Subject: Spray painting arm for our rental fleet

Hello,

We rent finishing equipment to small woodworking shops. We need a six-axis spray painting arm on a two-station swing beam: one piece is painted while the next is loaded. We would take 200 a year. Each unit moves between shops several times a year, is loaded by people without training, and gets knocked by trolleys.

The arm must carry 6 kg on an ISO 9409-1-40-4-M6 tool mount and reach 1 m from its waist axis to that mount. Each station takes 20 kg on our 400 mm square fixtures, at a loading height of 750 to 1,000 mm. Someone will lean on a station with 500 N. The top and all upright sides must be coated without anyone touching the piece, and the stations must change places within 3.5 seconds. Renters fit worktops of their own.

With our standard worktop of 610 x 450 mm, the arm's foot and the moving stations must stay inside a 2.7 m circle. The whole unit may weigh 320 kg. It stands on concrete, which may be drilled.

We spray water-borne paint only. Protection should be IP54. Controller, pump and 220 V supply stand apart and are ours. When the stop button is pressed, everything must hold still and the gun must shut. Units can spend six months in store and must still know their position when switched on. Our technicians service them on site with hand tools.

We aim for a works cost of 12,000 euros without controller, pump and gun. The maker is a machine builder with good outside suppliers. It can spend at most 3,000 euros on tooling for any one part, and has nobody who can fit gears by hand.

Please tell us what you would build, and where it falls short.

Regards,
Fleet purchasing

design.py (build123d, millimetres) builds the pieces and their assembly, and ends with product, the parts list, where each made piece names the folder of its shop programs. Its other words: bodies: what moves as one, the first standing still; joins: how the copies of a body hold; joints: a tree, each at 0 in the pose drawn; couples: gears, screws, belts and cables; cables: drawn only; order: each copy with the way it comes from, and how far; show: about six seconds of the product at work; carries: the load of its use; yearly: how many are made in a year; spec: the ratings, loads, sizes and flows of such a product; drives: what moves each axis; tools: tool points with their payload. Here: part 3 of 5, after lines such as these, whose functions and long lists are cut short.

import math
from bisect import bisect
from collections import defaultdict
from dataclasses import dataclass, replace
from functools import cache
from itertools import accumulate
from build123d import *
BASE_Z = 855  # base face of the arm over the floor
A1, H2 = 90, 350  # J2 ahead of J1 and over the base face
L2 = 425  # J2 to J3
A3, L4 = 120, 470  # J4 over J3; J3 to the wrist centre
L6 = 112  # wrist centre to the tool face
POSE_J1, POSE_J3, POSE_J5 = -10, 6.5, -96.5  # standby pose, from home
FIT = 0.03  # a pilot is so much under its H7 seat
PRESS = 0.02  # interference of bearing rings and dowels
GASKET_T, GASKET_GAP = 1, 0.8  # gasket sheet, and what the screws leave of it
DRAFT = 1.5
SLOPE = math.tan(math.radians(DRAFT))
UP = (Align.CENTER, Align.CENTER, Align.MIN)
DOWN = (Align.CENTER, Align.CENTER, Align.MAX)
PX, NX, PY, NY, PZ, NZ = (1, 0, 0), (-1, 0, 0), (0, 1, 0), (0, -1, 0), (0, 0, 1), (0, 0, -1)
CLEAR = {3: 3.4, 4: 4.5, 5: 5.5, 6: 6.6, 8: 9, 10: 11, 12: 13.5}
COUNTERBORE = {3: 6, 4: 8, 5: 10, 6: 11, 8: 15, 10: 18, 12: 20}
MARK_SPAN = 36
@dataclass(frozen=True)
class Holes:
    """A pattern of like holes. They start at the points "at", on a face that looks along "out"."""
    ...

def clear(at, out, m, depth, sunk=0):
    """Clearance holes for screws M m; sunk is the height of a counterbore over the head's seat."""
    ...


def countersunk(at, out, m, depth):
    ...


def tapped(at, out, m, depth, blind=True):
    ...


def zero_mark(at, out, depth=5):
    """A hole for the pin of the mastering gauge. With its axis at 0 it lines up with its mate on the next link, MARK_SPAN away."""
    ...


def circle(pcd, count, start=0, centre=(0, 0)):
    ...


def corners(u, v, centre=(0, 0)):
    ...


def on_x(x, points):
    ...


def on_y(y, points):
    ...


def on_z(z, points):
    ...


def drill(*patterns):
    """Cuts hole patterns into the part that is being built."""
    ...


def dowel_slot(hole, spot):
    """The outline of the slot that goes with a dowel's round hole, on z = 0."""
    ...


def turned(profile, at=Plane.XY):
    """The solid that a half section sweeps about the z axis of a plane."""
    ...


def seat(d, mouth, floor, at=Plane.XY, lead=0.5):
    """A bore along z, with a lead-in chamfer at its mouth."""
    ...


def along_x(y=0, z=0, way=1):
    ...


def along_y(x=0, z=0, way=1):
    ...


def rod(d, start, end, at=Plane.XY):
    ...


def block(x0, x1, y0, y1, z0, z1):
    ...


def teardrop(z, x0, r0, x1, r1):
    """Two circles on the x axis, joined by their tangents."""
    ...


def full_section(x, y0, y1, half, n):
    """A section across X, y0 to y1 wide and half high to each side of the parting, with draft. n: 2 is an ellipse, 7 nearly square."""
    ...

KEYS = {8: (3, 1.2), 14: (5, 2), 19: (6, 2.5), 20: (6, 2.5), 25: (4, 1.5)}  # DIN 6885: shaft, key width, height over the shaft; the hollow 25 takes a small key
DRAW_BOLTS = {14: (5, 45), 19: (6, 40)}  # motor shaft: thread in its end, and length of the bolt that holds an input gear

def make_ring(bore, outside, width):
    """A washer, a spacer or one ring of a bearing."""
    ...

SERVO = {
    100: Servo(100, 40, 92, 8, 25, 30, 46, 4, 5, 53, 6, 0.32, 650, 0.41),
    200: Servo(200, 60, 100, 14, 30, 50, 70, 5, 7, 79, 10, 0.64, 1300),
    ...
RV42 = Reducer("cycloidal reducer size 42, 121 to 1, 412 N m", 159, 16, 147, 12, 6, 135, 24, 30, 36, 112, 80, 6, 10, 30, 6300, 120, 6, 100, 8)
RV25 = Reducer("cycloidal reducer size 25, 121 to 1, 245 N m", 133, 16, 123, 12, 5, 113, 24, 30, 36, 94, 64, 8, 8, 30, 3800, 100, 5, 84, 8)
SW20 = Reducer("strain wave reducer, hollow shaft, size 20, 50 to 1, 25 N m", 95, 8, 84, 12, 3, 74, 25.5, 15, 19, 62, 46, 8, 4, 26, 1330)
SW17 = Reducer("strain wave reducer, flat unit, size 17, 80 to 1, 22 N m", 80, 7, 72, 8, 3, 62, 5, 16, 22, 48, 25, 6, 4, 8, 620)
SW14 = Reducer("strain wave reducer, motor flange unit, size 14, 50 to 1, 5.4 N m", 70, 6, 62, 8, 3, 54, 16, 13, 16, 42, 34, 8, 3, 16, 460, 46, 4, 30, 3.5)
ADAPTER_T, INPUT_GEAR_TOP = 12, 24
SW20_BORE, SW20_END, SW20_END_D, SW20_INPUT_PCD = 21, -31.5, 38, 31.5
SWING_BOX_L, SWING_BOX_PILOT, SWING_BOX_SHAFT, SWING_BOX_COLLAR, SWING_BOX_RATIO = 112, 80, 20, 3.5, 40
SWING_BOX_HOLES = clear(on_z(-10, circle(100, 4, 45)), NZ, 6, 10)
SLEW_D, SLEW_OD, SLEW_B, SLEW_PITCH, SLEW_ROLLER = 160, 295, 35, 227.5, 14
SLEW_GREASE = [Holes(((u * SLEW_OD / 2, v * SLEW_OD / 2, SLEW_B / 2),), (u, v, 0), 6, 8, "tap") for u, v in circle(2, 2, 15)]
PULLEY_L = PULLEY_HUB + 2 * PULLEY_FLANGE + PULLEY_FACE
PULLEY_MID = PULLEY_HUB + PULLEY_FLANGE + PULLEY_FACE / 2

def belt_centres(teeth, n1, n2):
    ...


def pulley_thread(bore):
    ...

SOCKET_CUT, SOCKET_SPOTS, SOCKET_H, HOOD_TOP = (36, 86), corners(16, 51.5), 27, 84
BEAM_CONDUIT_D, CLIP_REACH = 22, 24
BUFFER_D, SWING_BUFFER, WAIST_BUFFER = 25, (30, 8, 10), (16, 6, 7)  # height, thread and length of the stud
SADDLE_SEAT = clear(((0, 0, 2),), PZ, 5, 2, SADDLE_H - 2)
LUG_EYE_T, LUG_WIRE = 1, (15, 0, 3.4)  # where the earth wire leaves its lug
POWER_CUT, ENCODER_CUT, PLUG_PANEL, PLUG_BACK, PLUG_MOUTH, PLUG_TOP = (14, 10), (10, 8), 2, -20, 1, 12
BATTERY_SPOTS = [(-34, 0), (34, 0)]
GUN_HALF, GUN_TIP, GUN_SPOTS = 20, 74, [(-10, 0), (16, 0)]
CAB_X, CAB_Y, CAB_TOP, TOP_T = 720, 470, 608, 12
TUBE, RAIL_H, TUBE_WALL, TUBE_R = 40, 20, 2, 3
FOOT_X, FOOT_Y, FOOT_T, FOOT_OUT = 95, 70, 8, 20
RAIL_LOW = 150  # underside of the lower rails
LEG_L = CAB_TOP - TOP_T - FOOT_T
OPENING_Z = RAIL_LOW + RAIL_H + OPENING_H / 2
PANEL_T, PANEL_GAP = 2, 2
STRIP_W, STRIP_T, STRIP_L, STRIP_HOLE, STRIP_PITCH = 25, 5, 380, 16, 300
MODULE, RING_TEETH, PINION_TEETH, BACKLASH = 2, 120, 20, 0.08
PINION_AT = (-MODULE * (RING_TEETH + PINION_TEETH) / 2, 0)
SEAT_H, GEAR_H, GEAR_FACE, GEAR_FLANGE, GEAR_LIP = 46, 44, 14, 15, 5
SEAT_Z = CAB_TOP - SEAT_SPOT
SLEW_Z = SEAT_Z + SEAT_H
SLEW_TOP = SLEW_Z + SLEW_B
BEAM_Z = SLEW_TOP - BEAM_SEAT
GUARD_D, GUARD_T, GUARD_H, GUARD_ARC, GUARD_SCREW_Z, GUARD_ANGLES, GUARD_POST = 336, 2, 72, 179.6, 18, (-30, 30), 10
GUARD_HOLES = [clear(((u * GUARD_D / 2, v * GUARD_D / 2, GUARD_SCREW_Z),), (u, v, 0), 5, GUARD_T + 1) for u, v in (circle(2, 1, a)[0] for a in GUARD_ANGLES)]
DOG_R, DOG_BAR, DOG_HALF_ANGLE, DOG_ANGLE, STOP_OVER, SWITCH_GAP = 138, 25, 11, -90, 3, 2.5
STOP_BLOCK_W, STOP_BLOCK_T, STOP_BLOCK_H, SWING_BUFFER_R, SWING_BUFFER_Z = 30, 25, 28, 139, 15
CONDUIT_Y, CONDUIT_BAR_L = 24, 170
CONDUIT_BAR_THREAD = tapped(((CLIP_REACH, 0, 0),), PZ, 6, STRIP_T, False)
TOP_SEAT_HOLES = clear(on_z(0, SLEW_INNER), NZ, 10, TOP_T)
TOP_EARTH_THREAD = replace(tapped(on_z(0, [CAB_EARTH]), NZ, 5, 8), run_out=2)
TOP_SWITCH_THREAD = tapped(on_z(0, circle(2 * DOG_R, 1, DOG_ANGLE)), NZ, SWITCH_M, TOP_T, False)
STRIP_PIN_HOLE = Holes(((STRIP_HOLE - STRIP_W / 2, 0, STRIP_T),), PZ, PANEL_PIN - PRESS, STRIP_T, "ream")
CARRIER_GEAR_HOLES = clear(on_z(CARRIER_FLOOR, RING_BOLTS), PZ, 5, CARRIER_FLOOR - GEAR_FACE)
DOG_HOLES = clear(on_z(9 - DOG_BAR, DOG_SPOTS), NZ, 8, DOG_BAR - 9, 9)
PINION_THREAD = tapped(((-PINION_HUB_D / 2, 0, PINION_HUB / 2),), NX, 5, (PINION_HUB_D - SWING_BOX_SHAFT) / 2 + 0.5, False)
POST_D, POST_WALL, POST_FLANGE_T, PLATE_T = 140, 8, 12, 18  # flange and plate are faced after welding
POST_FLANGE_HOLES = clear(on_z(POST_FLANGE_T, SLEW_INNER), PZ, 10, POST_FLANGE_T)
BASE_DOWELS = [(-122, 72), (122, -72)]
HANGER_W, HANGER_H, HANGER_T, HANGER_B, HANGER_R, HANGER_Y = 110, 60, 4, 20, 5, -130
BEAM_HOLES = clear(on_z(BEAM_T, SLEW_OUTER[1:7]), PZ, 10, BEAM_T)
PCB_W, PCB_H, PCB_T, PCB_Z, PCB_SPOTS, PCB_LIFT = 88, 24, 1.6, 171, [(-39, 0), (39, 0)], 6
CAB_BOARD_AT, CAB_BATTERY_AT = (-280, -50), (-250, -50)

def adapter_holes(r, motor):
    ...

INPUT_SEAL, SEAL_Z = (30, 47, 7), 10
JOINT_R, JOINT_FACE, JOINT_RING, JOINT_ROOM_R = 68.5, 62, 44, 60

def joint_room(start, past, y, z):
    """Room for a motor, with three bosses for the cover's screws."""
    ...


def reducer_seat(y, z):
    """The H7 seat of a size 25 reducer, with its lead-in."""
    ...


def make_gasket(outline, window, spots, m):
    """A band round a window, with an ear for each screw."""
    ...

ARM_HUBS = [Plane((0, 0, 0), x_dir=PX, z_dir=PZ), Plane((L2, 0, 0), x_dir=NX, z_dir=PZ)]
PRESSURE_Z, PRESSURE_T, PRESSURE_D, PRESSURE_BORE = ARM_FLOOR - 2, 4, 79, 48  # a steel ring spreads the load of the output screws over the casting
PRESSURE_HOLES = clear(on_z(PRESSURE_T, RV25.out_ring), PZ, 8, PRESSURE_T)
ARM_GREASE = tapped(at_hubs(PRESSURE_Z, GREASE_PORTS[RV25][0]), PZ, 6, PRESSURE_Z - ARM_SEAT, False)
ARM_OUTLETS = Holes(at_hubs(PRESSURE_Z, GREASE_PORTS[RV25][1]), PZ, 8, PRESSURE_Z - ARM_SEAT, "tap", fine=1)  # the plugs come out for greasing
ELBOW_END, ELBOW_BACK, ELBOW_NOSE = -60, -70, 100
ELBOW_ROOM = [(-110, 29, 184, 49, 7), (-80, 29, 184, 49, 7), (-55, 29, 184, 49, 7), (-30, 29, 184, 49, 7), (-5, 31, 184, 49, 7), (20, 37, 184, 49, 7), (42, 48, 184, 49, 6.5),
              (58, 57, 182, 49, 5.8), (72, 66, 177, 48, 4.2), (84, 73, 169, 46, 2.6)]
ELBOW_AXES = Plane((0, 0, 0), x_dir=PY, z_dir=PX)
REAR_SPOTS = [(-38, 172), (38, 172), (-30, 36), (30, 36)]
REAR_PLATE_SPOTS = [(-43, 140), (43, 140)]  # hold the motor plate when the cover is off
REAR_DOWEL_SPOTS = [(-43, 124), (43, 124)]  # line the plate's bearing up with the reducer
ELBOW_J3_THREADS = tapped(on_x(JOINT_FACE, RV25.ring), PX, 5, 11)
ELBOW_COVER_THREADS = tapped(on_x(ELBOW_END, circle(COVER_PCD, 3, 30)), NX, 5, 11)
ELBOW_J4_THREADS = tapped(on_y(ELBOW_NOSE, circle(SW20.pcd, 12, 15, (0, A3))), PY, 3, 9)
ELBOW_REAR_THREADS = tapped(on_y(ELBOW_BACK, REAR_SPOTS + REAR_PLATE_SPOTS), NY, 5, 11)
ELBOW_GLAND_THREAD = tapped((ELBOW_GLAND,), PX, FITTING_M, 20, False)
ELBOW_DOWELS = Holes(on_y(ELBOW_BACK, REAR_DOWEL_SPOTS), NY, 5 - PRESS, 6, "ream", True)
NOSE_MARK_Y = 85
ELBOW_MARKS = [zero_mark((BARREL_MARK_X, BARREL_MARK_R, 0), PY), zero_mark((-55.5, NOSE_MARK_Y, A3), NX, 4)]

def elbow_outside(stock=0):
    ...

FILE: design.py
def elbow_room(past=1):
    with BuildPart() as room:
        add(Solid.make_loft([ELBOW_AXES * full_section(*row) for row in ELBOW_ROOM]))
        for x, z in REAR_SPOTS + REAR_PLATE_SPOTS + REAR_DOWEL_SPOTS:  # bosses of the rear screws and dowels, each tied to its wall
            lean = (math.copysign(7, x), 7 * ((x, z) in REAR_SPOTS)) if z > A3 else (0, -8)
            with BuildSketch(Plane.XZ.offset(-ELBOW_BACK - 18)):
                SlotCenterPoint((x + lean[0], z + lean[1]), (x, z), 14)
            extrude(amount=60, mode=Mode.SUBTRACT)
        add(joint_room(ELBOW_END, past, 0, 0))
        add(rod(2 * JOINT_R + 6, JOINT_RING, 100, along_x()), mode=Mode.SUBTRACT)
        add(rod(RV25.body - 6, JOINT_RING - 2, JOINT_FACE + past, along_x()))
        add(rod(SW20.body - 6, 70, ELBOW_NOSE + past, along_y(0, A3)))
    return room.part


def make_elbow_housing():
    with BuildPart() as elbow:
        add(elbow_outside())
        add(elbow_room(), mode=Mode.SUBTRACT)
        add(reducer_seat(0, 0), mode=Mode.SUBTRACT)
        add(seat(SW20.body, ELBOW_NOSE, 80, along_y(0, A3), 1), mode=Mode.SUBTRACT)
        drill(ELBOW_J3_THREADS, ELBOW_COVER_THREADS, ELBOW_J4_THREADS, ELBOW_REAR_THREADS, ELBOW_GLAND_THREAD, ELBOW_DOWELS, *ELBOW_MARKS)
    return elbow.part


# Motor plate and rear cover: x across, y the height over J3, z rearward
REAR_W, REAR_LOW, REAR_HIGH, REAR_R, REAR_PLATE_T = 110, 23, 190, 24, 10
REAR_H, BLISTER_H, BLISTER_W, BLISTER_L, BLISTER_Y, REAR_SEAT = 32, 43, 52, 122, 112, 15
J4_TEETH, J4_BELT = (30, 45), 68
J4_CENTRES, J4_MOTOR_X = belt_centres(J4_BELT, *J4_TEETH), -10
J4_MOTOR = (J4_MOTOR_X, A3 - math.sqrt(J4_CENTRES ** 2 - J4_MOTOR_X ** 2))
J4_BEARING, J4_BEARING_SEAT, REAR_PLATE_BORE = (25, 37, 7), 8, 34
REAR_PLATE_HOLES = clear(on_z(0, REAR_SPOTS), NZ, 5, REAR_PLATE_T)
REAR_PLATE_OWN_HOLES = clear(on_z(REAR_PLATE_T, REAR_PLATE_SPOTS), PZ, 5, REAR_PLATE_T)
PULLEY_HOLE_D, PLUG_POCKET, PLUG_POCKET_Y, BRIDGE_X = 40, (48, 30), 157, 31
POWER_SPOTS, ENCODER_SPOTS = [(9.5, 164), (-9.5, 164)], [(15, 149), (-15, 149)]  # of J6 and J5
REAR_PLATE_THREADS = tapped(on_z(0, [(x, A3) for x in (-BRIDGE_X, BRIDGE_X)]), NZ, 4, REAR_PLATE_T, False)
REAR_PLATE_EARTH_THREAD = tapped(((30, 100, 0),), NZ, 5, REAR_PLATE_T, False)
SHAFT_GUARD_SPOTS = [(-27, A3 + 13), (27, A3 + 13)]
REAR_PLATE_GUARD_THREADS = tapped(on_z(0, SHAFT_GUARD_SPOTS), NZ, 3, REAR_PLATE_T, False)
REAR_PLATE_DOWELS = Holes(on_z(0, REAR_DOWEL_SPOTS[:1]), NZ, 5, 6, "ream", True)
REAR_PLATE_DOWEL_SLOT = dowel_slot(REAR_PLATE_DOWELS, REAR_DOWEL_SPOTS[1])
SLIDE_T, SLIDE_EAR, SLIDE_SLOT, SLIDE_TRAVEL = 6, 31, 6, 3  # the motor of J4 sits on a slide, to tension the belt
SLIDE_SPOTS = [(J4_MOTOR[0] + way * SLIDE_EAR, J4_MOTOR[1]) for way in (-1, 1)]
SLIDE_THREADS = tapped(on_z(0, circle(SERVO[200].pcd, 4, 45) + circle(2 * SLIDE_EAR, 2)), NZ, 5, SLIDE_T, False)
REAR_COVER_HOLES = clear(on_z(REAR_SEAT, REAR_SPOTS), PZ, 5, REAR_SEAT, REAR_H - REAR_SEAT)


def rear_outline(inset=0):
    with BuildSketch() as outline:
        with Locations((0, (REAR_LOW + REAR_HIGH) / 2)):
            RectangleRounded(REAR_W - 2 * inset, REAR_HIGH - REAR_LOW - 2 * inset, REAR_R - inset)
    return outline.sketch


def roll_plate_blank():
    with BuildSketch() as blank:
        add(rear_outline())
        for spot, d in ((J4_MOTOR, PULLEY_HOLE_D), ((0, A3), REAR_PLATE_BORE)):
            with Locations(spot):
                Circle(d / 2, mode=Mode.SUBTRACT)
        for spots, cut in ((POWER_SPOTS, POWER_CUT), (ENCODER_SPOTS, ENCODER_CUT)):
            with Locations(*spots):
                RectangleRounded(*cut, 1, mode=Mode.SUBTRACT)
    return blank.sketch


def make_roll_motor_plate():
    with BuildPart() as plate:
        extrude(roll_plate_blank(), amount=REAR_PLATE_T)
        add(seat(J4_BEARING[1] - PRESS, 0, J4_BEARING_SEAT, Plane((0, A3))), mode=Mode.SUBTRACT)
        with BuildSketch():  # thins the plate for the sockets' barbs
            with Locations((0, PLUG_POCKET_Y)):
                RectangleRounded(*PLUG_POCKET, 6)
        extrude(amount=REAR_PLATE_T - PLUG_PANEL, mode=Mode.SUBTRACT)
        with BuildSketch():
            with Locations(*SLIDE_SPOTS):
                SlotCenterToCenter(SLIDE_TRAVEL, SLIDE_SLOT, rotation=90)
        extrude(amount=REAR_PLATE_T, mode=Mode.SUBTRACT)
        extrude(REAR_PLATE_DOWEL_SLOT, amount=REAR_PLATE_DOWELS.depth, dir=PZ, mode=Mode.SUBTRACT)
        drill(REAR_PLATE_HOLES, REAR_PLATE_OWN_HOLES, REAR_PLATE_THREADS, REAR_PLATE_EARTH_THREAD, REAR_PLATE_GUARD_THREADS, REAR_PLATE_DOWELS)
    return plate.part


def make_roll_motor_slide():
    motor = SERVO[200]
    with BuildPart() as slide:
        with BuildSketch():
            RectangleRounded(motor.frame, motor.frame, 4)
            SlotCenterToCenter(2 * SLIDE_EAR, 12)
            Circle(motor.pilot / 2 + 0.2, mode=Mode.SUBTRACT)
        extrude(amount=SLIDE_T)
        drill(SLIDE_THREADS)
    return slide.part


def rear_shell(wall, below):
    with BuildPart() as shell:
        extrude(Pos(0, 0, -below) * rear_outline(wall - SLOPE * below), amount=REAR_H - wall + below, taper=DRAFT)
        fillet(shell.edges().group_by(Axis.Z)[-1], 11 - wall)
        with BuildSketch(Plane.XY.offset(REAR_H - wall)):
            with Locations((0, BLISTER_Y)):
                SlotOverall(BLISTER_L - 2 * wall, BLISTER_W - 2 * wall, rotation=90)
        extrude(amount=BLISTER_H - REAR_H, taper=8)
        fillet(shell.edges().group_by(Axis.Z)[-1], 7 - wall)
    return shell.part


def rear_cover_room(past=1):
    with BuildPart() as room:
        add(rear_shell(4.5, past))
        for x, y in REAR_SPOTS:
            lean = (math.copysign(6, x), 6) if y > A3 else (0, -7)
            with BuildSketch(Plane.XY.offset(-past)):
                SlotCenterPoint((x + lean[0], y + lean[1]), (x, y), 16 - 2 * SLOPE * past)
            extrude(amount=REAR_H + past, taper=-DRAFT, mode=Mode.SUBTRACT)
    return room.part


def make_rear_gasket():
    return make_gasket(rear_outline(0.3), rear_outline(6), REAR_SPOTS, 5)


def make_rear_cover():
    with BuildPart() as cover:
        add(rear_shell(0, 0))
        add(rear_cover_room(), mode=Mode.SUBTRACT)
        drill(REAR_COVER_HOLES)
    return cover.part


# Hollow shaft from the belt to the wave generator of J4; its flange face is z = 0. The reducer locates it, and it slides in the rear bearing
J4_INPUT_Y = ELBOW_NOSE + SW20_END
J4_BELT_Y = ELBOW_BACK - REAR_PLATE_T - 6
ROLL_SHAFT_L = J4_INPUT_Y - J4_BELT_Y + PULLEY_MID
ROLL_D, ROLL_BORE, ROLL_KEY_L, ROLL_KEY_Z = J4_BEARING[0], 18, 10, ROLL_SHAFT_L - PULLEY_L / 2
ROLL_KEY_W, ROLL_KEY_X = KEYS[ROLL_D][0], ROLL_D / 2 + KEYS[ROLL_D][1] - KEYS[ROLL_D][0]
ROLL_KEY_SEAT = Plane((-ROLL_KEY_X, 0, ROLL_KEY_Z), x_dir=PZ, z_dir=NX)
ROLL_SHAFT_PROFILE = [(ROLL_BORE, -3, 0.5), (SW20_BORE - FIT, -3, 0.5), (SW20_BORE - FIT, 0), (SW20_END_D, 0), (SW20_END_D, 5, 0.5), (ROLL_D - 0.01, 5), (ROLL_D - 0.01, ROLL_SHAFT_L, 0.5), (ROLL_BORE, ROLL_SHAFT_L, 0.5)]
ROLL_SHAFT_HOLES = clear(on_z(5, circle(SW20_INPUT_PCD, 6)), PZ, 3, 5)


def make_roll_shaft():
    with BuildPart() as shaft:
        add(turned(ROLL_SHAFT_PROFILE))
        with BuildSketch(ROLL_KEY_SEAT):
            SlotOverall(ROLL_KEY_L, ROLL_KEY_W)
        extrude(amount=ROLL_KEY_W, mode=Mode.SUBTRACT)
        drill(ROLL_SHAFT_HOLES)
    return shaft.part


# A hood on the motor plate keeps the slack of the elbow's leads off the roll shaft; it is open toward the motor, and has the plate's coordinates
SHAFT_GUARD_D, SHAFT_GUARD_WALL, SHAFT_GUARD_L, SHAFT_GUARD_SKIRT, SHAFT_GUARD_FOOT = 46, 2, 142, 11, 4
SHAFT_GUARD_HOLES = clear(on_z(-SHAFT_GUARD_FOOT, SHAFT_GUARD_SPOTS), NZ, 3, SHAFT_GUARD_FOOT)


def make_shaft_guard():
    with BuildPart() as guard:
        with BuildSketch():  # two ears
            for spot in SHAFT_GUARD_SPOTS:
                SlotCenterPoint((spot[0] / 2, (spot[1] + A3) / 2), spot, 10)
        extrude(amount=-SHAFT_GUARD_FOOT)
        with Locations((0, A3)):
            Cylinder(SHAFT_GUARD_D / 2, SHAFT_GUARD_L, align=DOWN)
            chamfer(guard.edges().group_by(Axis.Z)[0], 1)
            Hole(SHAFT_GUARD_D / 2 - SHAFT_GUARD_WALL)
        split(bisect_by=Plane((0, A3 - SHAFT_GUARD_SKIRT, 0), z_dir=PY))
        drill(SHAFT_GUARD_HOLES)
    return guard.part


# A steel tube keeps the wrist's cables off the roll shaft. It turns with the forearm, and its rear end runs in a bridge over the pulley
LINER_D, LINER_WALL, LINER_SEAT, LINER_END = 16, 1, 16.03, 21.5
BRIDGE_Z, BRIDGE_TOP, BRIDGE_LEG_D, BRIDGE_TIE_Y, BRIDGE_TIE_Z, BRIDGE_REST = 17.5, 23.5, 11, 15, 26, 31.2  # heights over the motor plate
BRIDGE_HOLES = clear(on_z(18, [(-BRIDGE_X, 0), (BRIDGE_X, 0)]), PZ, 4, 18, BRIDGE_TOP - 18)


def make_cable_liner():
    return make_ring(LINER_D - 2 * LINER_WALL, LINER_D, LINER_L)


def make_liner_bridge():
    """A lip covers the liner's edge, and the cables are tied down on a rest beside it."""
    with BuildPart() as bridge:
        with GridLocations(2 * BRIDGE_X, 0, 2, 1):
            Cylinder(BRIDGE_LEG_D / 2, BRIDGE_Z, align=UP)
        with BuildSketch(Plane.XY.offset(BRIDGE_Z)):
            SlotCenterToCenter(2 * BRIDGE_X, BRIDGE_LEG_D)
            Circle(13)
            Rectangle(18, BRIDGE_TIE_Y + 3.5, align=(Align.CENTER, Align.MIN))
        extrude(amount=BRIDGE_TOP - BRIDGE_Z)
        with Locations((0, BRIDGE_TIE_Y, BRIDGE_TOP)):
            Box(18, 7, BRIDGE_REST - BRIDGE_TOP, align=UP)
        with Locations((0, BRIDGE_TIE_Y, BRIDGE_TIE_Z)):
            Box(18, 3, 3, mode=Mode.SUBTRACT)
        add([seat(LINER_D + 0.3, BRIDGE_Z, LINER_END + 0.5), seat(LINER_D - 2 * LINER_WALL, BRIDGE_TOP, LINER_END)], mode=Mode.SUBTRACT)
        drill(BRIDGE_HOLES)
    return bridge.part


# ================================================================ forearm (origin on J4 over J3, y forward)
J4_OUT_Y, TUBE_D, TUBE_FLOOR, NECK_Y, NECK_D, NECK_BORE, NECK_L = ELBOW_NOSE + SW20.out_z, 90, 8, 232, 94, 82, 26
FOREARM_PROFILE = [(98, ELBOW_NOSE + 1.5, 0.5), (108, ELBOW_NOSE + 1.5, 1), (108, 124, -4), (99, 142), (99, 154, 2), (TUBE_D, 154), (TUBE_D, NECK_Y), (NECK_BORE - FIT, NECK_Y), (NECK_BORE - FIT, NECK_Y + NECK_L, 1),
                   (68, NECK_Y + NECK_L, 1), (68, J4_OUT_Y + TUBE_FLOOR), (LINER_SEAT, J4_OUT_Y + TUBE_FLOOR), (LINER_SEAT, J4_OUT_Y, 0.5), (SW20.out_d, J4_OUT_Y), (SW20.out_d, J4_OUT_Y - 3, 0.5),
                   (77, J4_OUT_Y - 3), (77, 112.5), (98, 112.5)]  # z is the forearm's y
FOREARM_HOLES = clear(on_z(J4_OUT_Y, SW20.out_ring), NZ, 4, TUBE_FLOOR)
FOREARM_MARK = zero_mark((-54, 0, NOSE_MARK_Y + MARK_SPAN), NX)
LINER_L = J4_OUT_Y + TUBE_FLOOR - ELBOW_BACK + REAR_PLATE_T + LINER_END
NECK_WAYS, NECK_SCREW_Y = circle(2, 6), NECK_Y + 12
FOREARM_THREADS = [tapped(((u * NECK_BORE / 2, v * NECK_BORE / 2, NECK_SCREW_Y),), (u, v, 0), 5, 8, False) for u, v in NECK_WAYS]
NECK_HOLES = [countersunk(((u * (NECK_D / 2 - 0.4), NECK_SCREW_Y, v * (NECK_D / 2 - 0.4)),), (u, 0, v), 5, 7) for u, v in NECK_WAYS]


def make_forearm_tube():
    with BuildPart() as tube:
        add(turned(FOREARM_PROFILE))
        drill(FOREARM_HOLES, *FOREARM_THREADS, FOREARM_MARK)
    return tube.part


CHEEK, SLOT_HALF, SLOT_Y, WRIST_R, WRIST_BACK_Y, WRIST_BACK_R = 49, 40, 398, 58, 308, 53
J5_TEETH, J5_BELT = (24, 24), 100
J5_MOTOR_Y = L4 - belt_centres(J5_BELT, *J5_TEETH)
MOTOR_WINDOW, PIVOT_SEAT_D, PIVOT_PCD = (50, 58), 38, 49
WRIST_COVER_SPOTS = [(y, way * z) for y, z in ((296, 28), (424, 38)) for way in (1, -1)]
BEND_PLATE_SPOTS = [(u, v) for u, v in corners(15, 35)]
WRIST_COVER_THREADS = [tapped(on_x(way * CHEEK, WRIST_COVER_SPOTS), (way, 0, 0), 4, CHEEK - SLOT_HALF + 1, False) for way in (1, -1)]
WRIST_J5_THREADS = tapped(on_x(CHEEK, circle(SW17.pcd, 8, 22.5, (L4, 0))), PX, 3, CHEEK - SLOT_HALF, False)
WRIST_PLATE_THREADS = tapped(on_x(CHEEK, [(J5_MOTOR_Y + u, v) for u, v in BEND_PLATE_SPOTS]), PX, 4, CHEEK - SLOT_HALF + 1, False)
WRIST_PIVOT_THREADS = tapped(on_x(-CHEEK, circle(PIVOT_PCD, 4, 45, (L4, 0))), NX, 4, CHEEK - SLOT_HALF, False)
WRIST_SADDLE_R = 58
WRIST_SADDLE_THREAD, WRIST_EARTH_THREAD = (tapped(on_x(-CHEEK, [spot]), NX, 5, CHEEK - SLOT_HALF + 1, False) for spot in ((L4 - WRIST_SADDLE_R, 0), (316, 23)))
BEND_MARK_R = 42  # the mark of J5 on the wrist body's tail; its mate lies on top of the wall behind the fork
WRIST_MARK = zero_mark((0, L4 - BEND_MARK_R - MARK_SPAN, 56), PZ, 4)


def wrist_outline(x, inset=0):
    return ELBOW_AXES * Face(teardrop(x, WRIST_BACK_Y, WRIST_BACK_R - inset, L4, WRIST_R - inset))


def wrist_housing_outside(stock=0):
    with BuildPart() as outside:
        extrude(wrist_outline(0), amount=CHEEK, dir=PX, taper=DRAFT)
        fillet(outside.edges().group_by(Axis.X)[-1], 4)
        if stock:
            extrude(wrist_outline(CHEEK, 5), amount=stock, dir=PX, taper=5)
        mirror(about=Plane.YZ)
        add(turned([(0, NECK_Y - 1.6 * stock), (NECK_D, NECK_Y - stock), (NECK_D, WRIST_BACK_Y), (0, WRIST_BACK_Y)], along_y()))
    return outside.part


def wrist_housing_room(past=1):
    with BuildPart() as room:
        add(block(-SLOT_HALF + 1, SLOT_HALF - 1, 280, SLOT_Y - 6, -46.5, 46.5))
        fillet(room.edges().filter_by(Axis.X).group_by(Axis.Y)[0], 24)
        fillet(room.edges().filter_by(Axis.X).group_by(Axis.Y)[-1], 6)
        add(rod(NECK_BORE - 5, NECK_Y - past, 290, along_y()))
        with BuildSketch(Plane.YZ):
            with Locations((J5_MOTOR_Y, 0)):
                RectangleRounded(*MOTOR_WINDOW, 5)
        extrude(amount=CHEEK + past, both=True)
    return room.part


def wrist_slot():
    with BuildPart() as slot:
        add(block(-SLOT_HALF, SLOT_HALF, SLOT_Y, L4 + 80, -70, 70))
        fillet(slot.edges().filter_by(Axis.Z).group_by(Axis.Y)[0], 4)
    return slot.part


def make_wrist_housing():
    with BuildPart() as housing:
        add(wrist_housing_outside())
        add([wrist_housing_room(), wrist_slot()], mode=Mode.SUBTRACT)
        add(seat(NECK_BORE, NECK_Y, NECK_Y + NECK_L + 2, along_y()), mode=Mode.SUBTRACT)
        add([seat(d, CHEEK, SLOT_HALF - 1, along_x(L4, 0, way)) for d, way in ((SW17.body, 1), (PIVOT_SEAT_D, -1))], mode=Mode.SUBTRACT)
        drill(*WRIST_COVER_THREADS, WRIST_J5_THREADS, WRIST_PLATE_THREADS, WRIST_PIVOT_THREADS, WRIST_SADDLE_THREAD, WRIST_EARTH_THREAD, WRIST_MARK, *NECK_HOLES)
        for h in NECK_HOLES:
            add(rod(h.sink, 0, 1, Plane(h.at[0], z_dir=h.out)), mode=Mode.SUBTRACT)
    return housing.part


# Side covers of the wrist: x is the forearm's y, z outward from the cheek
WRIST_COVER_H, WRIST_COVER_SEAT = 35, 7
WRIST_COVER_SKIN = [(-3, 305, 48, 52.8), (5, 309, 47.3, 52.5), (13, 316, 45.5, 51.8), (21, 326, 42, 50), (28, 337, 36, 46), (WRIST_COVER_H, 350, 25, 37)]  # height, rear centre, rear radius, front radius
WRIST_COVER_ROOM = [(-4, 307, 44, 48.5), (4, 311, 43.3, 48.1), (12, 318, 41.3, 47.3), (19, 328, 38, 45.5), (25, 339, 32, 42), (30, 350, 23, 35)]
WRIST_COVER_HOLES = clear(on_z(WRIST_COVER_SEAT, WRIST_COVER_SPOTS), PZ, 4, WRIST_COVER_SEAT, WRIST_COVER_H - WRIST_COVER_SEAT)


def wrist_cover_outside():
    with BuildPart() as outside:
        add(Solid.make_loft([teardrop(z, x, back, L4, front) for z, x, back, front in WRIST_COVER_SKIN]))
        add(Solid.make_loft([teardrop(WRIST_COVER_H - 1.2, 375, 10, L4, 18), teardrop(WRIST_COVER_H + 1, 375, 15, L4, 23)]), mode=Mode.SUBTRACT)  # sunk panel
    return outside.part


def wrist_cover_room():
    with BuildPart() as room:
        add(Solid.make_loft([teardrop(z, x, back, L4, front) for z, x, back, front in WRIST_COVER_ROOM]))
        for x, y in WRIST_COVER_SPOTS:
            with BuildSketch(Plane.XY.offset(-5)):
                SlotCenterPoint((x, y + math.copysign(10, y)), (x, y), 14)
            extrude(amount=WRIST_COVER_H + 2, taper=-2, mode=Mode.SUBTRACT)
    return room.part


def make_wrist_cover():
    with BuildPart() as cover:
        add(wrist_cover_outside())
        split(bisect_by=Plane.XY)
        add(wrist_cover_room(), mode=Mode.SUBTRACT)
        drill(WRIST_COVER_HOLES)
    return cover.part


def make_wrist_gasket():
    return make_gasket(Face(teardrop(0, WRIST_BACK_Y, 47.5, L4, 52.5)), Face(teardrop(0, WRIST_BACK_Y, 43, L4, 48)), WRIST_COVER_SPOTS, 4)


BEND_PLATE_T = 5
BEND_PLATE_THREADS = tapped(on_z(0, circle(SERVO[100].pcd, 4, 45)), NZ, 4, BEND_PLATE_T, False)
BEND_PLATE_SEATS = clear(on_z(BEND_PLATE_T, BEND_PLATE_SPOTS), PZ, 4, BEND_PLATE_T)

def make_bend_motor_plate():
    with BuildPart() as plate:
        with BuildSketch():
            RectangleRounded(50, 84, 6)
            Circle(SERVO[100].pilot / 2 + 0.2, mode=Mode.SUBTRACT)
            with Locations(*BEND_PLATE_SPOTS):  # slots, to tension the belt
                SlotCenterToCenter(3, CLEAR[4], mode=Mode.SUBTRACT)
        extrude(amount=BEND_PLATE_T)
        drill(BEND_PLATE_THREADS)
    return plate.part


# Hollow pivot in the idle cheek; the cheek's face is z = 0
WRIST_HALF, PIVOT_BEARING, PIVOT_BORE, PIVOT_FLANGE_D, PIVOT_FLANGE_T = 38, (25, 37, 7), 20, 58, 4
PIVOT_SHOULDER = CHEEK - WRIST_HALF
PIVOT_PROFILE = [(PIVOT_BORE, -PIVOT_FLANGE_T, 0.5), (PIVOT_FLANGE_D, -PIVOT_FLANGE_T, 0.5), (PIVOT_FLANGE_D, 0), (PIVOT_SEAT_D - FIT, 0), (PIVOT_SEAT_D - FIT, CHEEK - SLOT_HALF, 0.5), (28, CHEEK - SLOT_HALF), (28, PIVOT_SHOULDER), (25 + PRESS / 2, PIVOT_SHOULDER),
                 (25 + PRESS / 2, PIVOT_SHOULDER + 7, 0.5), (PIVOT_BORE, PIVOT_SHOULDER + 7, 0.5)]
PIVOT_HOLES = clear(on_z(-PIVOT_FLANGE_T, circle(PIVOT_PCD, 4, 45)), NZ, 4, PIVOT_FLANGE_T)


def make_wrist_pivot():
    with BuildPart() as pivot:
        add(turned(PIVOT_PROFILE))
        drill(PIVOT_HOLES)
    return pivot.part


# ================================================================ wrist body (origin in the wrist centre, y toward the tool)
BODY_R, BODY_HUB_R, BODY_FRONT, BODY_TAIL, BODY_ROOM_R = 36, 32, 62, -61, 28.5
J5_OUT_X, J5_SPOT_X, BODY_BORE = CHEEK + SW17.flange - SW17.out_z, 29, 34
BODY_J5_HOLES = clear(on_x(J5_OUT_X, SW17.out_ring), PX, 4, J5_OUT_X - J5_SPOT_X)
BODY_J6_THREADS = tapped(on_y(BODY_FRONT, SW14.ring), PY, 3, 8)
BODY_BEARING_SEAT = PIVOT_BEARING[2] + 1  # the outer ring floats; the reducer alone locates the body
GUIDE_FOOT, GUIDE_SCREW_X, GUIDE_SCREW_L, GUIDE_SCREW_SUNK = 8, -26, 16, 2  # a set screw enters the foot of the cable guide
BODY_GUIDE_THREAD = tapped(((GUIDE_SCREW_X, 0, BODY_HUB_R),), PZ, 4, GUIDE_SCREW_L, False)
BODY_MARK_Y = 54
BODY_MARKS = [zero_mark((0, -BEND_MARK_R, BODY_R - 1), PZ, 3), zero_mark((0, BODY_MARK_Y, BODY_R), PZ, 4)]  # of J5 and J6, on top, where the fork is open


def wrist_body_outside(stock=0):
    with BuildPart() as outside:
        add(turned([(0, BODY_TAIL), (2 * BODY_R - 4, BODY_TAIL + 3, -12), (2 * BODY_R, -20), (2 * BODY_R, BODY_FRONT + stock), (0, BODY_FRONT + 2 * stock)], along_y()))
        ends = WRIST_HALF + stock
        add(turned([(0, -ends - 0.8 * stock), (2 * BODY_HUB_R, -ends), (2 * BODY_HUB_R, ends), (0, ends + 0.8 * stock)], along_x()))
    return outside.part


def wrist_body_room(past=1):
    with BuildPart() as room:
        add(turned([(0, BODY_TAIL + 7), (2 * BODY_ROOM_R, BODY_TAIL + 7, -6), (2 * BODY_ROOM_R, 40), (SW14.body - 4, 44), (SW14.body - 4, BODY_FRONT + past), (0, BODY_FRONT + past)], along_y()))
        add(rod(29, 0, -WRIST_HALF - past, along_x()))
    return room.part


def make_wrist_body():
    with BuildPart() as body:
        add(wrist_body_outside())
        add(wrist_body_room(), mode=Mode.SUBTRACT)
        add(seat(SW14.body, BODY_FRONT, 40, along_y()), mode=Mode.SUBTRACT)
        add(seat(SW17.out_d, WRIST_HALF, J5_OUT_X, along_x()), mode=Mode.SUBTRACT)
        add([seat(PIVOT_BEARING[1], -WRIST_HALF, BODY_BEARING_SEAT - WRIST_HALF, along_x()), rod(BODY_BORE, -WRIST_HALF, J5_SPOT_X, along_x())], mode=Mode.SUBTRACT)
        drill(BODY_J5_HOLES, BODY_J6_THREADS, BODY_GUIDE_THREAD, *BODY_MARKS)
    return body.part


# The cables of J6 pass the pivot in a guide that turns with the wrist body, and take the motion of J5 in a coil that lies in a tray.
# For both, z is the height over the idle cheek, and x points back
GUIDE_D, GUIDE_BORE, GUIDE_SLOT, GUIDE_TIE_Z, GUIDE_TOP, PRINT_PLAY = PIVOT_BORE - 1.5, 14, 5.5, 7, 26, 0.3
GUIDE_ROOT, GUIDE_FLANGE_T, GUIDE_FORK = -PIVOT_SHOULDER - BODY_BEARING_SEAT, 3, 15
TRAY_D, TRAY_WALL, TRAY_BORE, TRAY_FLOOR, TRAY_TOP, TRAY_GATE = 89, 1.5, 36, 10, 19, 34
COIL_R, COIL_BEND = 40, 13.5  # of the outer turn, and of the bends into the guide
COIL_END = -math.degrees(math.acos(COIL_R / WRIST_SADDLE_R))  # where the outer turn runs off to the saddle


def make_cable_guide():
    """Its foot sits in the body's bore, and straddles the motor's power plug."""
    foot, spigot = GUIDE_ROOT - GUIDE_FOOT, BODY_BORE - PRINT_PLAY
    with BuildPart() as guide:
        add(turned([(GUIDE_BORE, foot), (spigot, foot, 0.5), (spigot, GUIDE_ROOT), (GUIDE_D, GUIDE_ROOT), (GUIDE_D, GUIDE_TOP, 1), (GUIDE_BORE, GUIDE_TOP)]))
        with Locations((0, 0, GUIDE_ROOT - GUIDE_FLANGE_T)):
            Box(BODY_BORE, GUIDE_FORK, GUIDE_FOOT, align=DOWN, mode=Mode.SUBTRACT)
        add(block(0, BODY_BORE / 2, -GUIDE_SLOT / 2, GUIDE_SLOT / 2, foot, GUIDE_TOP), mode=Mode.SUBTRACT)  # the cables are laid in, and leave, by this slot
        with Locations((-GUIDE_D / 2, 0, GUIDE_TIE_Z)), GridLocations(0, 8, 1, 2):  # eyes for their tie
            Box(GUIDE_D, 3, 4, mode=Mode.SUBTRACT)
        add(rod(BODY_GUIDE_THREAD.d + PRINT_PLAY, BODY_HUB_R - GUIDE_SCREW_SUNK - GUIDE_SCREW_L, BODY_HUB_R, along_y(0, -CHEEK - GUIDE_SCREW_X)), mode=Mode.SUBTRACT)
    return guide.part


def make_coil_tray():
    """It is glued onto the pivot's flange, and keeps the coil off the screw heads and the cover."""
    socket, inside, under = PIVOT_FLANGE_D + PRINT_PLAY, TRAY_D - 2 * TRAY_WALL, TRAY_FLOOR - TRAY_WALL
    with BuildPart() as tray:
        add(turned([(TRAY_BORE, PIVOT_FLANGE_T), (socket, PIVOT_FLANGE_T), (socket, 1), (socket + 2 * TRAY_WALL, 1), (socket + 2 * TRAY_WALL, under), (TRAY_D, under), (TRAY_D, TRAY_TOP, 0.5),
                    (inside, TRAY_TOP), (inside, TRAY_FLOOR), (TRAY_BORE, TRAY_FLOOR, -1)]))
        with Locations((0, 0, TRAY_FLOOR)), PolarLocations(TRAY_D / 2, 1, COIL_END + 16):  # gate toward the saddle
            Box(12, TRAY_GATE, TRAY_TOP, align=UP, mode=Mode.SUBTRACT)
        with Locations(*circle(PIVOT_PCD, 4, 45)):
            Hole(COUNTERBORE[4] / 2)
    return tray.part


# Tool flange to ISO 9409-1-40-4-M6; its face is z = 0
TOOL_L = L6 - BODY_FRONT - SW14.out_z
TOOL_PROFILE = [(0, -TOOL_L), (SW14.out_d, -TOOL_L), (SW14.out_d, -TOOL_L - 2, 0.3), (50, -TOOL_L - 2, 0.5), (50, 0, 1), (25, 0, 0.5), (25, -6), (0, -6)]
TOOL_HOLES = clear(on_z(10 - TOOL_L, SW14.out_ring), PZ, 3, 10, TOOL_L - 10)
TOOL_THREADS = tapped(on_z(0, circle(40, 4, 45)), PZ, 6, 12)
TOOL_DOWEL = Holes(((0, 20, 0),), PZ, 6 - PRESS, 8, "ream", True)
TOOL_MARK = zero_mark((0, -25, BODY_MARK_Y + MARK_SPAN - L6), NY, 4)


def make_tool_flange():
    with BuildPart() as flange:
        add(turned(TOOL_PROFILE))
        drill(TOOL_HOLES, TOOL_THREADS, TOOL_DOWEL, TOOL_MARK)
    return flange.part


# Gun bracket: a length of bare aluminium angle, which earths the gun; in the tool flange's coordinates
BRACKET_T, BRACKET_W, BRACKET_FOOT, BRACKET_L, GUN_Z = 10, 56, 60, 110, 76
BRACKET_HOLES = clear(on_z(BRACKET_T, circle(40, 4, 45)), PZ, 6, BRACKET_T)
BRACKET_DOWEL = Holes(((0, 20, BRACKET_T),), PZ, 6, BRACKET_T, "ream")
BRACKET_GUN_HOLES = clear(on_x(GUN_HALF + BRACKET_T, [(y, GUN_Z + z) for y, z in GUN_SPOTS]), PX, 5, BRACKET_T)
BRACKET_EARTH_THREAD, BRACKET_CLIP_THREAD = (tapped(((GUN_HALF + BRACKET_T, y, BRACKET_L - 8),), PX, 5, BRACKET_T, False) for y in (-20, 20))


def make_gun_bracket():
    heel = GUN_HALF + BRACKET_T
    with BuildPart() as bracket:
        with BuildSketch(Plane.XZ):
            Polygon((heel - BRACKET_FOOT, 0), (heel, 0), (heel, BRACKET_L), (GUN_HALF, BRACKET_L), (GUN_HALF, BRACKET_T), (heel - BRACKET_FOOT, BRACKET_T), align=None)
        extrude(amount=BRACKET_W / 2, both=True)
        drill(BRACKET_HOLES, BRACKET_DOWEL, BRACKET_GUN_HOLES, BRACKET_EARTH_THREAD, BRACKET_CLIP_THREAD)
    return bracket.part


# ================================================================ frames of the links, in the standby pose
def frame(origin, z, x):
    return Location(Plane(origin, x_dir=x, z_dir=z))


FLOOR = Location()
BASE = Pos(0, 0, BASE_Z)
TURRET = BASE * Rot(0, 0, POSE_J1)
SHOULDER = TURRET * Pos(0, A1, H2)
ELBOW = SHOULDER * Pos(0, 0, L2) * Rot(POSE_J3, 0, 0)
FOREARM = ELBOW * Pos(0, 0, A3)
WRIST = FOREARM * Pos(0, L4, 0) * Rot(POSE_J5, 0, 0)
TOOL = WRIST * frame((0, L6, 0), PY, PX)
BEAM_ENDS = {"far": FLOOR, "near": Rot(0, 0, 180)}
FLIP = Rot(0, 180, 0)


def point(at, p=(0, 0, 0)):
    return [round(v, 3) for v in (at * Pos(p)).position]


def heading(at, way=PZ):
    return [round(v, 6) for v in (at * Pos(way)).position - at.position]


# ================================================================ where each copy lies, and the order of assembly
places, bodies = defaultdict(list), defaultdict(list, frame=[])
order, joins, joints, couples, drives = [], [], [], [], []
benches, motors = [order], {}


def copy(piece, at, body):
    places[piece].append(at)
    bodies[body].append(name := f"{piece}-{len(places[piece])}")
    return name


def step(names, at=FLOOR, way=None, travel=60):
    benches[-1].append({"put": list(names)} | ({"from": heading(at, way), "travel": travel} if way else {}))


def put(piece, at, body, way=None, travel=60):
    """One copy, which comes from a side named in its own coordinates."""
    step([name := copy(piece, at, body)], at, way, travel)
    return name


def put_all(piece, ats, body, way, travel=60, singly=False):
    if singly:
        return [put(piece, at, body, way, travel) for at in ats]
    step(names := [copy(piece, at, body) for at in ats], ats[0], way, travel)
    return names


def stretch(piece, at, body, how):
    """An O-ring is stretched into its groove, an endless belt laid over its pulleys; "opened" and "wound" stand for these."""
    benches[-1].append({"put": [name := copy(piece, at, body)], "in_place": how})
    return name


class Aside:
    """What is put inside this block is built on a bench, and then comes as a whole."""

    def __init__(self, name, at=FLOOR, way=None, travel=60):
        self.name, self.way = name, (at, way, travel)

    def __enter__(self):
        benches.append([])

    def __exit__(self, *_):
        steps = benches.pop()
        benches[-1].append({"group": self.name, "steps": steps})
        step(["@" + self.name], *self.way)


def screw(size, at, holes, body, back=False, kind="Cap screw", singly=False):
    """A screw in each hole of a pattern; back: with its head on the far side."""
    out = Vector(holes.out) * (-1 if back else 1)
    seats = [at * Location(Plane(Vector(p) + out * holes.depth * back, z_dir=out)) for p in holes.at]
    return put_all(f"{kind} {size}", seats, body, PZ, int(size.split("x")[1]) + 2, singly)


def screw_from_the_side(size, at, holes, body, lift):
    """Screws under an overhang: each is brought in toward the axis, and then goes down its hole."""
    for p in holes.at:
        name = copy(f"Cap screw {size}", at * Location(Plane(p, z_dir=holes.out)), body)
        benches[-1].append({"put": [name], "path": [heading(at, Vector(holes.out) * lift), heading(at, Vector(p[0], p[1]) * 1.6)]})


def join(how, first, *others):
    joins.extend([first, other, how] for other in others)


def hinge(name, on, moves, at, way=PZ, turn=None):
    joints.append({"name": name, "type": "hinge", "on": on, "moves": moves, "at": point(at), "axis": heading(at, way)} | ({"range": list(turn)} if turn else {}))


def servo(joint, watts, at, body, ratio, speed, limits):
    """A motor on its seat, with its rotor's hinge and its drive. limits: rated and peak torque of the gearing."""
    m, rotor = SERVO[watts], f"{joint} rotor"
    names = [copy(f"Servo {watts} W {part}", at, rotor if part == "rotor" else body) for part in ("stator", "rotor", "brake", "encoder")]
    step(names, at, NZ if benches[-1] else None, m.shaft_length + 10)
    hinge(rotor, body, rotor, at)
    motors[joint] = m, at, body
    gain = m.torque * abs(ratio) * GEAR_EFFICIENCY
    drives.append({"joint": joint, "by": names[:2], "rated": round(min(gain, limits[0]), 1), "peak": round(min(3 * gain, limits[1]), 1), "speed": speed, "brake": True})
    return names


def bearing(name, at, inner_body, outer_body, way, travel=30):
    step(names := [copy(f"{name} inner ring", at, inner_body), copy(f"{name} outer ring", at, outer_body)], at, way, travel)
    return names


def pulley(name, bore, at, body, way):
    wheel = put(name, at, body, way, 30)
    screw("M3x5", at, pulley_thread(bore), body, kind="Set screw")
    return wheel


def reducer(size, at, out_at, in_at, case_body, out_body, in_body=None, way=None):
    """Without in_at its input comes later, on the motor's shaft."""
    names = [copy(f"{size} case", at, case_body), copy(f"{size} output", out_at, out_body)] + ([copy(f"{size} input", in_at, in_body)] if in_at else [])
    step(names, at, way, 40)
    return names


def cover(piece, gasket, at, body, travel):
    """A cover on its gasket; gives the place of the cover."""
    put(gasket, at * Pos(0, 0, (GASKET_GAP - GASKET_T) / 2), body, PZ, travel)
    put(piece, at := at * Pos(0, 0, GASKET_GAP), body, PZ, travel)
    return at


def hood(use, socket_at):
    """The station's hood grips its rubber cable with a gland; those of the arm take a conduit."""
    with Aside(f"{use.lower()} hood", socket_at, PZ, 30):
        put(f"{use} hood", socket_at, "frame")
        entry = socket_at * Pos(0, 0, HOOD_TOP)
        if use == "Connector":
            step([copy(f"Hood gland {part}", entry * Rot(0, 0, 30), "frame") for part in ("body", "seal", "dome nut")], entry, PZ, 15)
        else:
            put("Elbow fitting", entry, "frame", PZ, 15)


def seats(at, holes):
    return [at * Location(Plane(p, z_dir=holes.out)) for p in holes.at]


def earth_stud(at, holes, toward, body, length=8):
    """A lug that points toward its wire, on a face that is left bare, under a screw of its own; gives the lug's place."""
    put("Earth lug", at := at * frame(holes.at[0], holes.out, toward), body, PZ, 15)
    put(f"Cap screw M5x{length}", at * Pos(0, 0, LUG_EYE_T), body, PZ, length + 2)
    return at


def saddle(at, body):
    put("Tie saddle", at, body, PZ, 15)
    screw("M5x8", at, SADDLE_SEAT, body, kind="Button screw")
    return at


def waist_saddles(at, holes, body):
    return [saddle(at * frame(p, holes.out, (p[0], p[1], 0)), body) for p in holes.at]


def gland(at):
    step([copy(f"Cable gland {part}", at, "frame") for part in ("body", "seal", "dome nut")], at, PZ, 15)
    put("Cable gland locknut", at, "frame", NZ, 15)


def encoder_battery(board_at, pack_at):
    """The cell that keeps the encoders' turn counters alive, and its fused board on two spacers."""
    put_all("Board spacer", [board_at * Pos(x, y, -PCB_LIFT) for x, y in PCB_SPOTS], "frame", PZ, 15)
    put("Battery board", board_at, "frame", PZ, 15)
    screw("M3x12", board_at, clear(on_z(PCB_T, PCB_SPOTS), PZ, 3, PCB_T), "frame")
    put("Battery pack", pack_at, "frame", PZ, 15)
    screw("M3x6", pack_at, clear(on_z(2, BATTERY_SPOTS), PZ, 3, 2), "frame")


def arm_hub(k):
    """Screws the lower arm to the output of J2 (0) or J3 (1), and closes the grease ways."""
    put("Pressure ring", at := ARM * Location(ARM_HUBS[k]) * Pos(0, 0, PRESSURE_Z), "lower arm", PZ, 60)
    screw("M8x30", at, PRESSURE_HOLES, "lower arm")
    put("Grease nipple", seats(ARM, ARM_GREASE)[k], "lower arm", PZ, 60)
    put("Grease plug", seats(ARM, ARM_OUTLETS)[k], "lower arm", PZ, 60)


def cycloidal_drive(joint, r, watts, adapter, at, out_at, clock, case_body, out_body, ratio, speed, limits):
    """Reducer, adapter and motor, built on the bench and bolted into their seat from the output's side."""
    m, size, back = SERVO[watts], "Reducer 42" if r == RV42 else "Reducer 25", at * Pos(0, 0, -r.depth - ADAPTER_T)
    with Aside(f"{joint} drive", at, PZ, r.depth + ADAPTER_T + m.length + 10):
        case, output = reducer(size, at, out_at, None, case_body, out_body)
        with Aside(f"{joint} adapter", at, NZ, 30):
            plate = put(adapter, back, case_body)
            join("press", plate, put("Input seal", back * Pos(0, 0, SEAL_Z), case_body, PZ, 20))
            stretch(f"O-ring {r.back_pilot - 4}x2", back * Pos(0, 0, ADAPTER_T + 3.35), case_body, "opened")
        screw(f"M{r.back_screw}x20", back, adapter_holes(r, m)[0], case_body)
        with Aside(f"{joint} motor", at, NZ, r.depth + ADAPTER_T + r.out_z):
            servo(joint, watts, back * Rot(0, 0, clock), case_body, ratio, speed, limits)
            gear = put(f"{size} input gear {m.shaft}", at * Rot(0, 0, clock), f"{joint} rotor", PZ, m.shaft_length)
            put("Cap screw M{}x{}".format(*DRAW_BOLTS[m.shaft]), at * Pos(0, 0, INPUT_GEAR_TOP), f"{joint} rotor", PZ, 50)
        screw(f"M{m.screw}x14", back, m.holes, case_body)
    screw(f"M{r.screw}x{5 * r.screw}", at, r.holes, case_body)
    couples.append({"follows": f"{joint} rotor", "drive": joint, "ratio": ratio, "between": [gear, output if joint == "J2" else case], "unit": True})


GEAR_EFFICIENCY = 0.75
# Screws are of class 12.9, and all screws and plain nuts are set with threadlocker, which also seals the threads that go through a wall.
# Cover screws are drawn up until their gasket has given a fifth. Metal-to-metal faces of the housings get a flange sealant.

# ---------------------------------------------------------------- cabinet: MIG welded, then powder coated
TOP = Pos(0, 0, CAB_TOP - TOP_T)
LEG_SPOTS = corners((CAB_X - TUBE) / 2, (CAB_Y - TUBE) / 2)
PANELS = [("Long panel", CAB_X, CAB_Y, 0), ("Side panel", CAB_Y, CAB_X, 90), ("Long panel", CAB_X, CAB_Y, 180), ("Connector panel", CAB_Y, CAB_X, 270)]
PANEL_AT = [Rot(0, 0, turn) * frame((0, PANEL_T - other / 2, OPENING_Z), NY, PX) for _, _, other, turn in PANELS]
SIDE_LEGS = [(2, 3), (3, 0), (0, 1), (1, 2)]
feet = [copy("Foot", Pos(x, y, 0) * Rot(0, 0, 180 * (x < 0)), "frame") for x, y in LEG_SPOTS]
step(feet)
legs = put_all("Leg", [Pos(x, y, FOOT_T + LEG_L / 2) for x, y in LEG_SPOTS], "frame", PZ)
for foot, leg in zip(feet, legs):
    join("weld", foot, leg)
RAIL_AT = lambda other, turn, z: Rot(0, 0, turn) * frame((0, (TUBE - other) / 2, z), PX, PY)
low_rails, upright_strips = [], []
for (_, side, other, turn), panel_at, pair in zip(PANELS, PANEL_AT, SIDE_LEGS):
    low_rails.append(put("Long rail" if side == CAB_X else "Short rail", RAIL_AT(other, turn, RAIL_LOW + RAIL_H / 2), "frame", NX))
    join("weld", low_rails[-1], *[legs[k] for k in pair])
    for k, half_turn in zip(pair, (0, 180)):
        strip = put("Panel strip", strip_at := panel_at * Rot(0, 0, half_turn) * Pos(TUBE + STRIP_W / 2 - side / 2, 0, -STRIP_T), "frame", PZ, 20)
        join("weld", legs[k], strip)
        upright_strips.append((strip, strip_at))
FLOOR_PANEL = frame((0, 0, RAIL_LOW + PANEL_T), NZ, PX)
for rail, half_turn in ((low_rails[3], 0), (low_rails[1], 180)):
    join("weld", rail, put("Panel strip", FLOOR_PANEL * Rot(0, 0, half_turn) * Pos(TUBE + STRIP_W / 2 - CAB_X / 2, 0, -STRIP_T), "frame", PZ, 20))
CONDUIT_BARS = [end * frame((0, CONDUIT_Y + BEAM_CONDUIT_D / 2 + 2.2, CAB_TOP - TOP_T - STRIP_W / 2), NY, PX) for end in BEAM_ENDS.values()]
with Aside("top frame", FLOOR, PZ, 50):  # the plate is welded to its rails, and then milled
    top_plate = put("Top plate", TOP, "frame")
    for (_, side, other, turn), pair in zip(PANELS, SIDE_LEGS):
        join("weld", put("Long rail" if side == CAB_X else "Short rail", RAIL_AT(other, turn, CAB_TOP - TOP_T - RAIL_H / 2), "frame", NX), top_plate, *[legs[k] for k in pair])
STOP_BLOCKS = [Rot(0, 0, DOG_ANGLE + end + way * (DOG_HALF_ANGLE + STOP_OVER)) * frame((SWING_BUFFER_R, way * SWING_BUFFER[0], CAB_TOP + SWING_BUFFER_Z), (0, -way, 0), (way, 0, 0))
               for end, way in ((0, -1), (180, 1))]
GUARD_HALVES = [Pos(0, 0, CAB_TOP) * end for end in BEAM_ENDS.values()]
POST_R = math.sqrt((GUARD_D / 2 - GUARD_T) ** 2 - (GUARD_POST / 2) ** 2) - GUARD_POST / 2
join("weld", top_plate, *put_all("Stop block", STOP_BLOCKS, "frame", PY, 30), *put_all("Conduit bar", CONDUIT_BARS, "frame", NY, 30),
     *put_all("Guard post", [half * Rot(0, 0, a) * Pos(POST_R, 0, 0) for half in GUARD_HALVES for a in GUARD_ANGLES], "frame", PZ, 30))
for strip, strip_at in upright_strips:
    join("press", strip, put("Dowel 5x10", strip_at * Pos(STRIP_PIN_HOLE.at[0]) * Pos(0, 0, -STRIP_T), "frame", PZ, 15))

# ---------------------------------------------------------------- J7: swing drive, slewing ring, pedestal and beam
SWING_BOX = TOP * Pos(PINION_AT)
PINION = SWING_BOX * Rot(0, 0, 180 / PINION_TEETH)
SWING_MOTOR = SWING_BOX * Pos(0, 0, -SWING_BOX_L) * Rot(0, 0, 135)
J7_RATIO = SWING_BOX_RATIO * RING_TEETH / PINION_TEETH
with Aside("J7 drive", FLOOR, NZ, 60):
    _, swing_out, swing_in = reducer("Swing gearbox", SWING_BOX, PINION, SWING_BOX * Rot(0, 0, 135), "frame", "J7 pinion", "J7 rotor")
    pinion = put("Pinion", PINION * Pos(0, 0, SWING_BOX_COLLAR), "J7 pinion", PZ, 40)
    screw("M5x6", PINION * Pos(1, 0, SWING_BOX_COLLAR), PINION_THREAD, "J7 pinion", kind="Set screw")
    servo("J7", 750, SWING_MOTOR, "frame", J7_RATIO, 75, (300, 600))
    screw("M6x20", SWING_MOTOR, SERVO[750].holes, "frame")
screw_from_the_side("M6x20", SWING_BOX, SWING_BOX_HOLES, "frame", 24)
SWITCH = Pos(*TOP_SWITCH_THREAD.at[0][:2], SLEW_Z - GEAR_FLANGE - DOG_BAR - SWITCH_GAP)
put("Home switch", SWITCH, "frame", NZ, 20)
put("Switch nut", TOP * Pos(TOP_SWITCH_THREAD.at[0]) * FLIP, "frame", PZ, 50)
put_all("Swing buffer", STOP_BLOCKS, "frame", PZ, 15, singly=True)
CAB_STUD = earth_stud(TOP, TOP_EARTH_THREAD, NX, "frame")
CAB_BOARD, CAB_BATTERY = TOP * frame((*CAB_BOARD_AT, -PCB_LIFT), NZ, PY), TOP * frame((*CAB_BATTERY_AT, 0), NZ, NY)
encoder_battery(CAB_BOARD, CAB_BATTERY)
for bar_at in CONDUIT_BARS:
    put("P-clip", clip_at := bar_at * Pos(CONDUIT_BAR_THREAD.at[0]), "frame", NY, 30)
    put("Button screw M6x8", clip_at * Pos(0, 0, 2), "frame", PZ, 10)
put("Bearing seat", Pos(0, 0, SEAT_Z), "frame", PZ, 80)
GEAR = Pos(0, 0, SLEW_Z - GEAR_H)
with Aside("ring gear", FLOOR, PZ, 90):
    put("Gear carrier", GEAR, "beam")
    ring_gear = put("Ring gear", GEAR, "beam", NZ, 15)
    screw("M5x25", GEAR, CARRIER_GEAR_HOLES, "beam")
    put("Stop dog", DOG := GEAR * Rot(0, 0, DOG_ANGLE) * Pos(0, 0, GEAR_H - GEAR_FLANGE), "beam", NZ, 30)
    screw("M8x30", DOG, DOG_HOLES, "beam")
bearing("Slewing", Pos(0, 0, SLEW_Z), "frame", "beam", PZ, 60)
screw("M10x70", TOP, TOP_SEAT_HOLES, "frame")
for port in SLEW_GREASE:
    put("Grease nipple", *seats(Pos(0, 0, SLEW_Z), port), "beam", PZ, 10)
for half in GUARD_HALVES:
    put("Guard ring", half, "frame", PX, 180)
    for hole in GUARD_HOLES:
        screw("M5x10", half, hole, "frame", kind="Button screw")
for end in BEAM_ENDS.values():
    put("Beam arm", end * Pos(0, 0, BEAM_Z), "beam", PZ, 30)
    screw("M10x65", end * Pos(0, 0, BEAM_Z), BEAM_HOLES, "beam")
with Aside("pedestal", FLOOR, PZ, 30):
    post_flange = put("Pedestal flange", Pos(0, 0, SLEW_TOP), "frame")
    post = put("Pedestal tube", Pos(0, 0, SLEW_TOP + POST_FLANGE_T), "frame", PZ)
    robot_plate = put("Robot plate", Pos(0, 0, BASE_Z - PLATE_T), "frame", PZ)
    join("weld", post, post_flange, robot_plate)
    join("weld", robot_plate, put("Cable hanger", Pos(0, HANGER_Y, BASE_Z - PLATE_T - HANGER_H), "frame", NY))
    join("press", robot_plate, *put_all("Dowel 8x20", [Pos(x, y, BASE_Z - 11) for x, y in BASE_DOWELS], "frame", PZ, 20))
screw_from_the_side("M10x25", Pos(0, 0, SLEW_TOP), POST_FLANGE_HOLES, "frame", 50)
hinge("J7", "frame", "beam", Pos(0, 0, SLEW_Z + SLEW_B / 2), turn=(0, 180))
hinge("J7 pinion", "frame", "J7 pinion", SWING_BOX)
couples.append({"follows": "J7 pinion", "drive": "J7", "ratio": -RING_TEETH / PINION_TEETH, "between": [pinion, ring_gear]})
couples.append({"follows": "J7 rotor", "drive": "J7 pinion", "ratio": SWING_BOX_RATIO, "between": [swing_in, swing_out], "unit": True})

# ---------------------------------------------------------------- J8 and J9: end housings and tables
TABLES, BEAM_STUDS = {}, {}
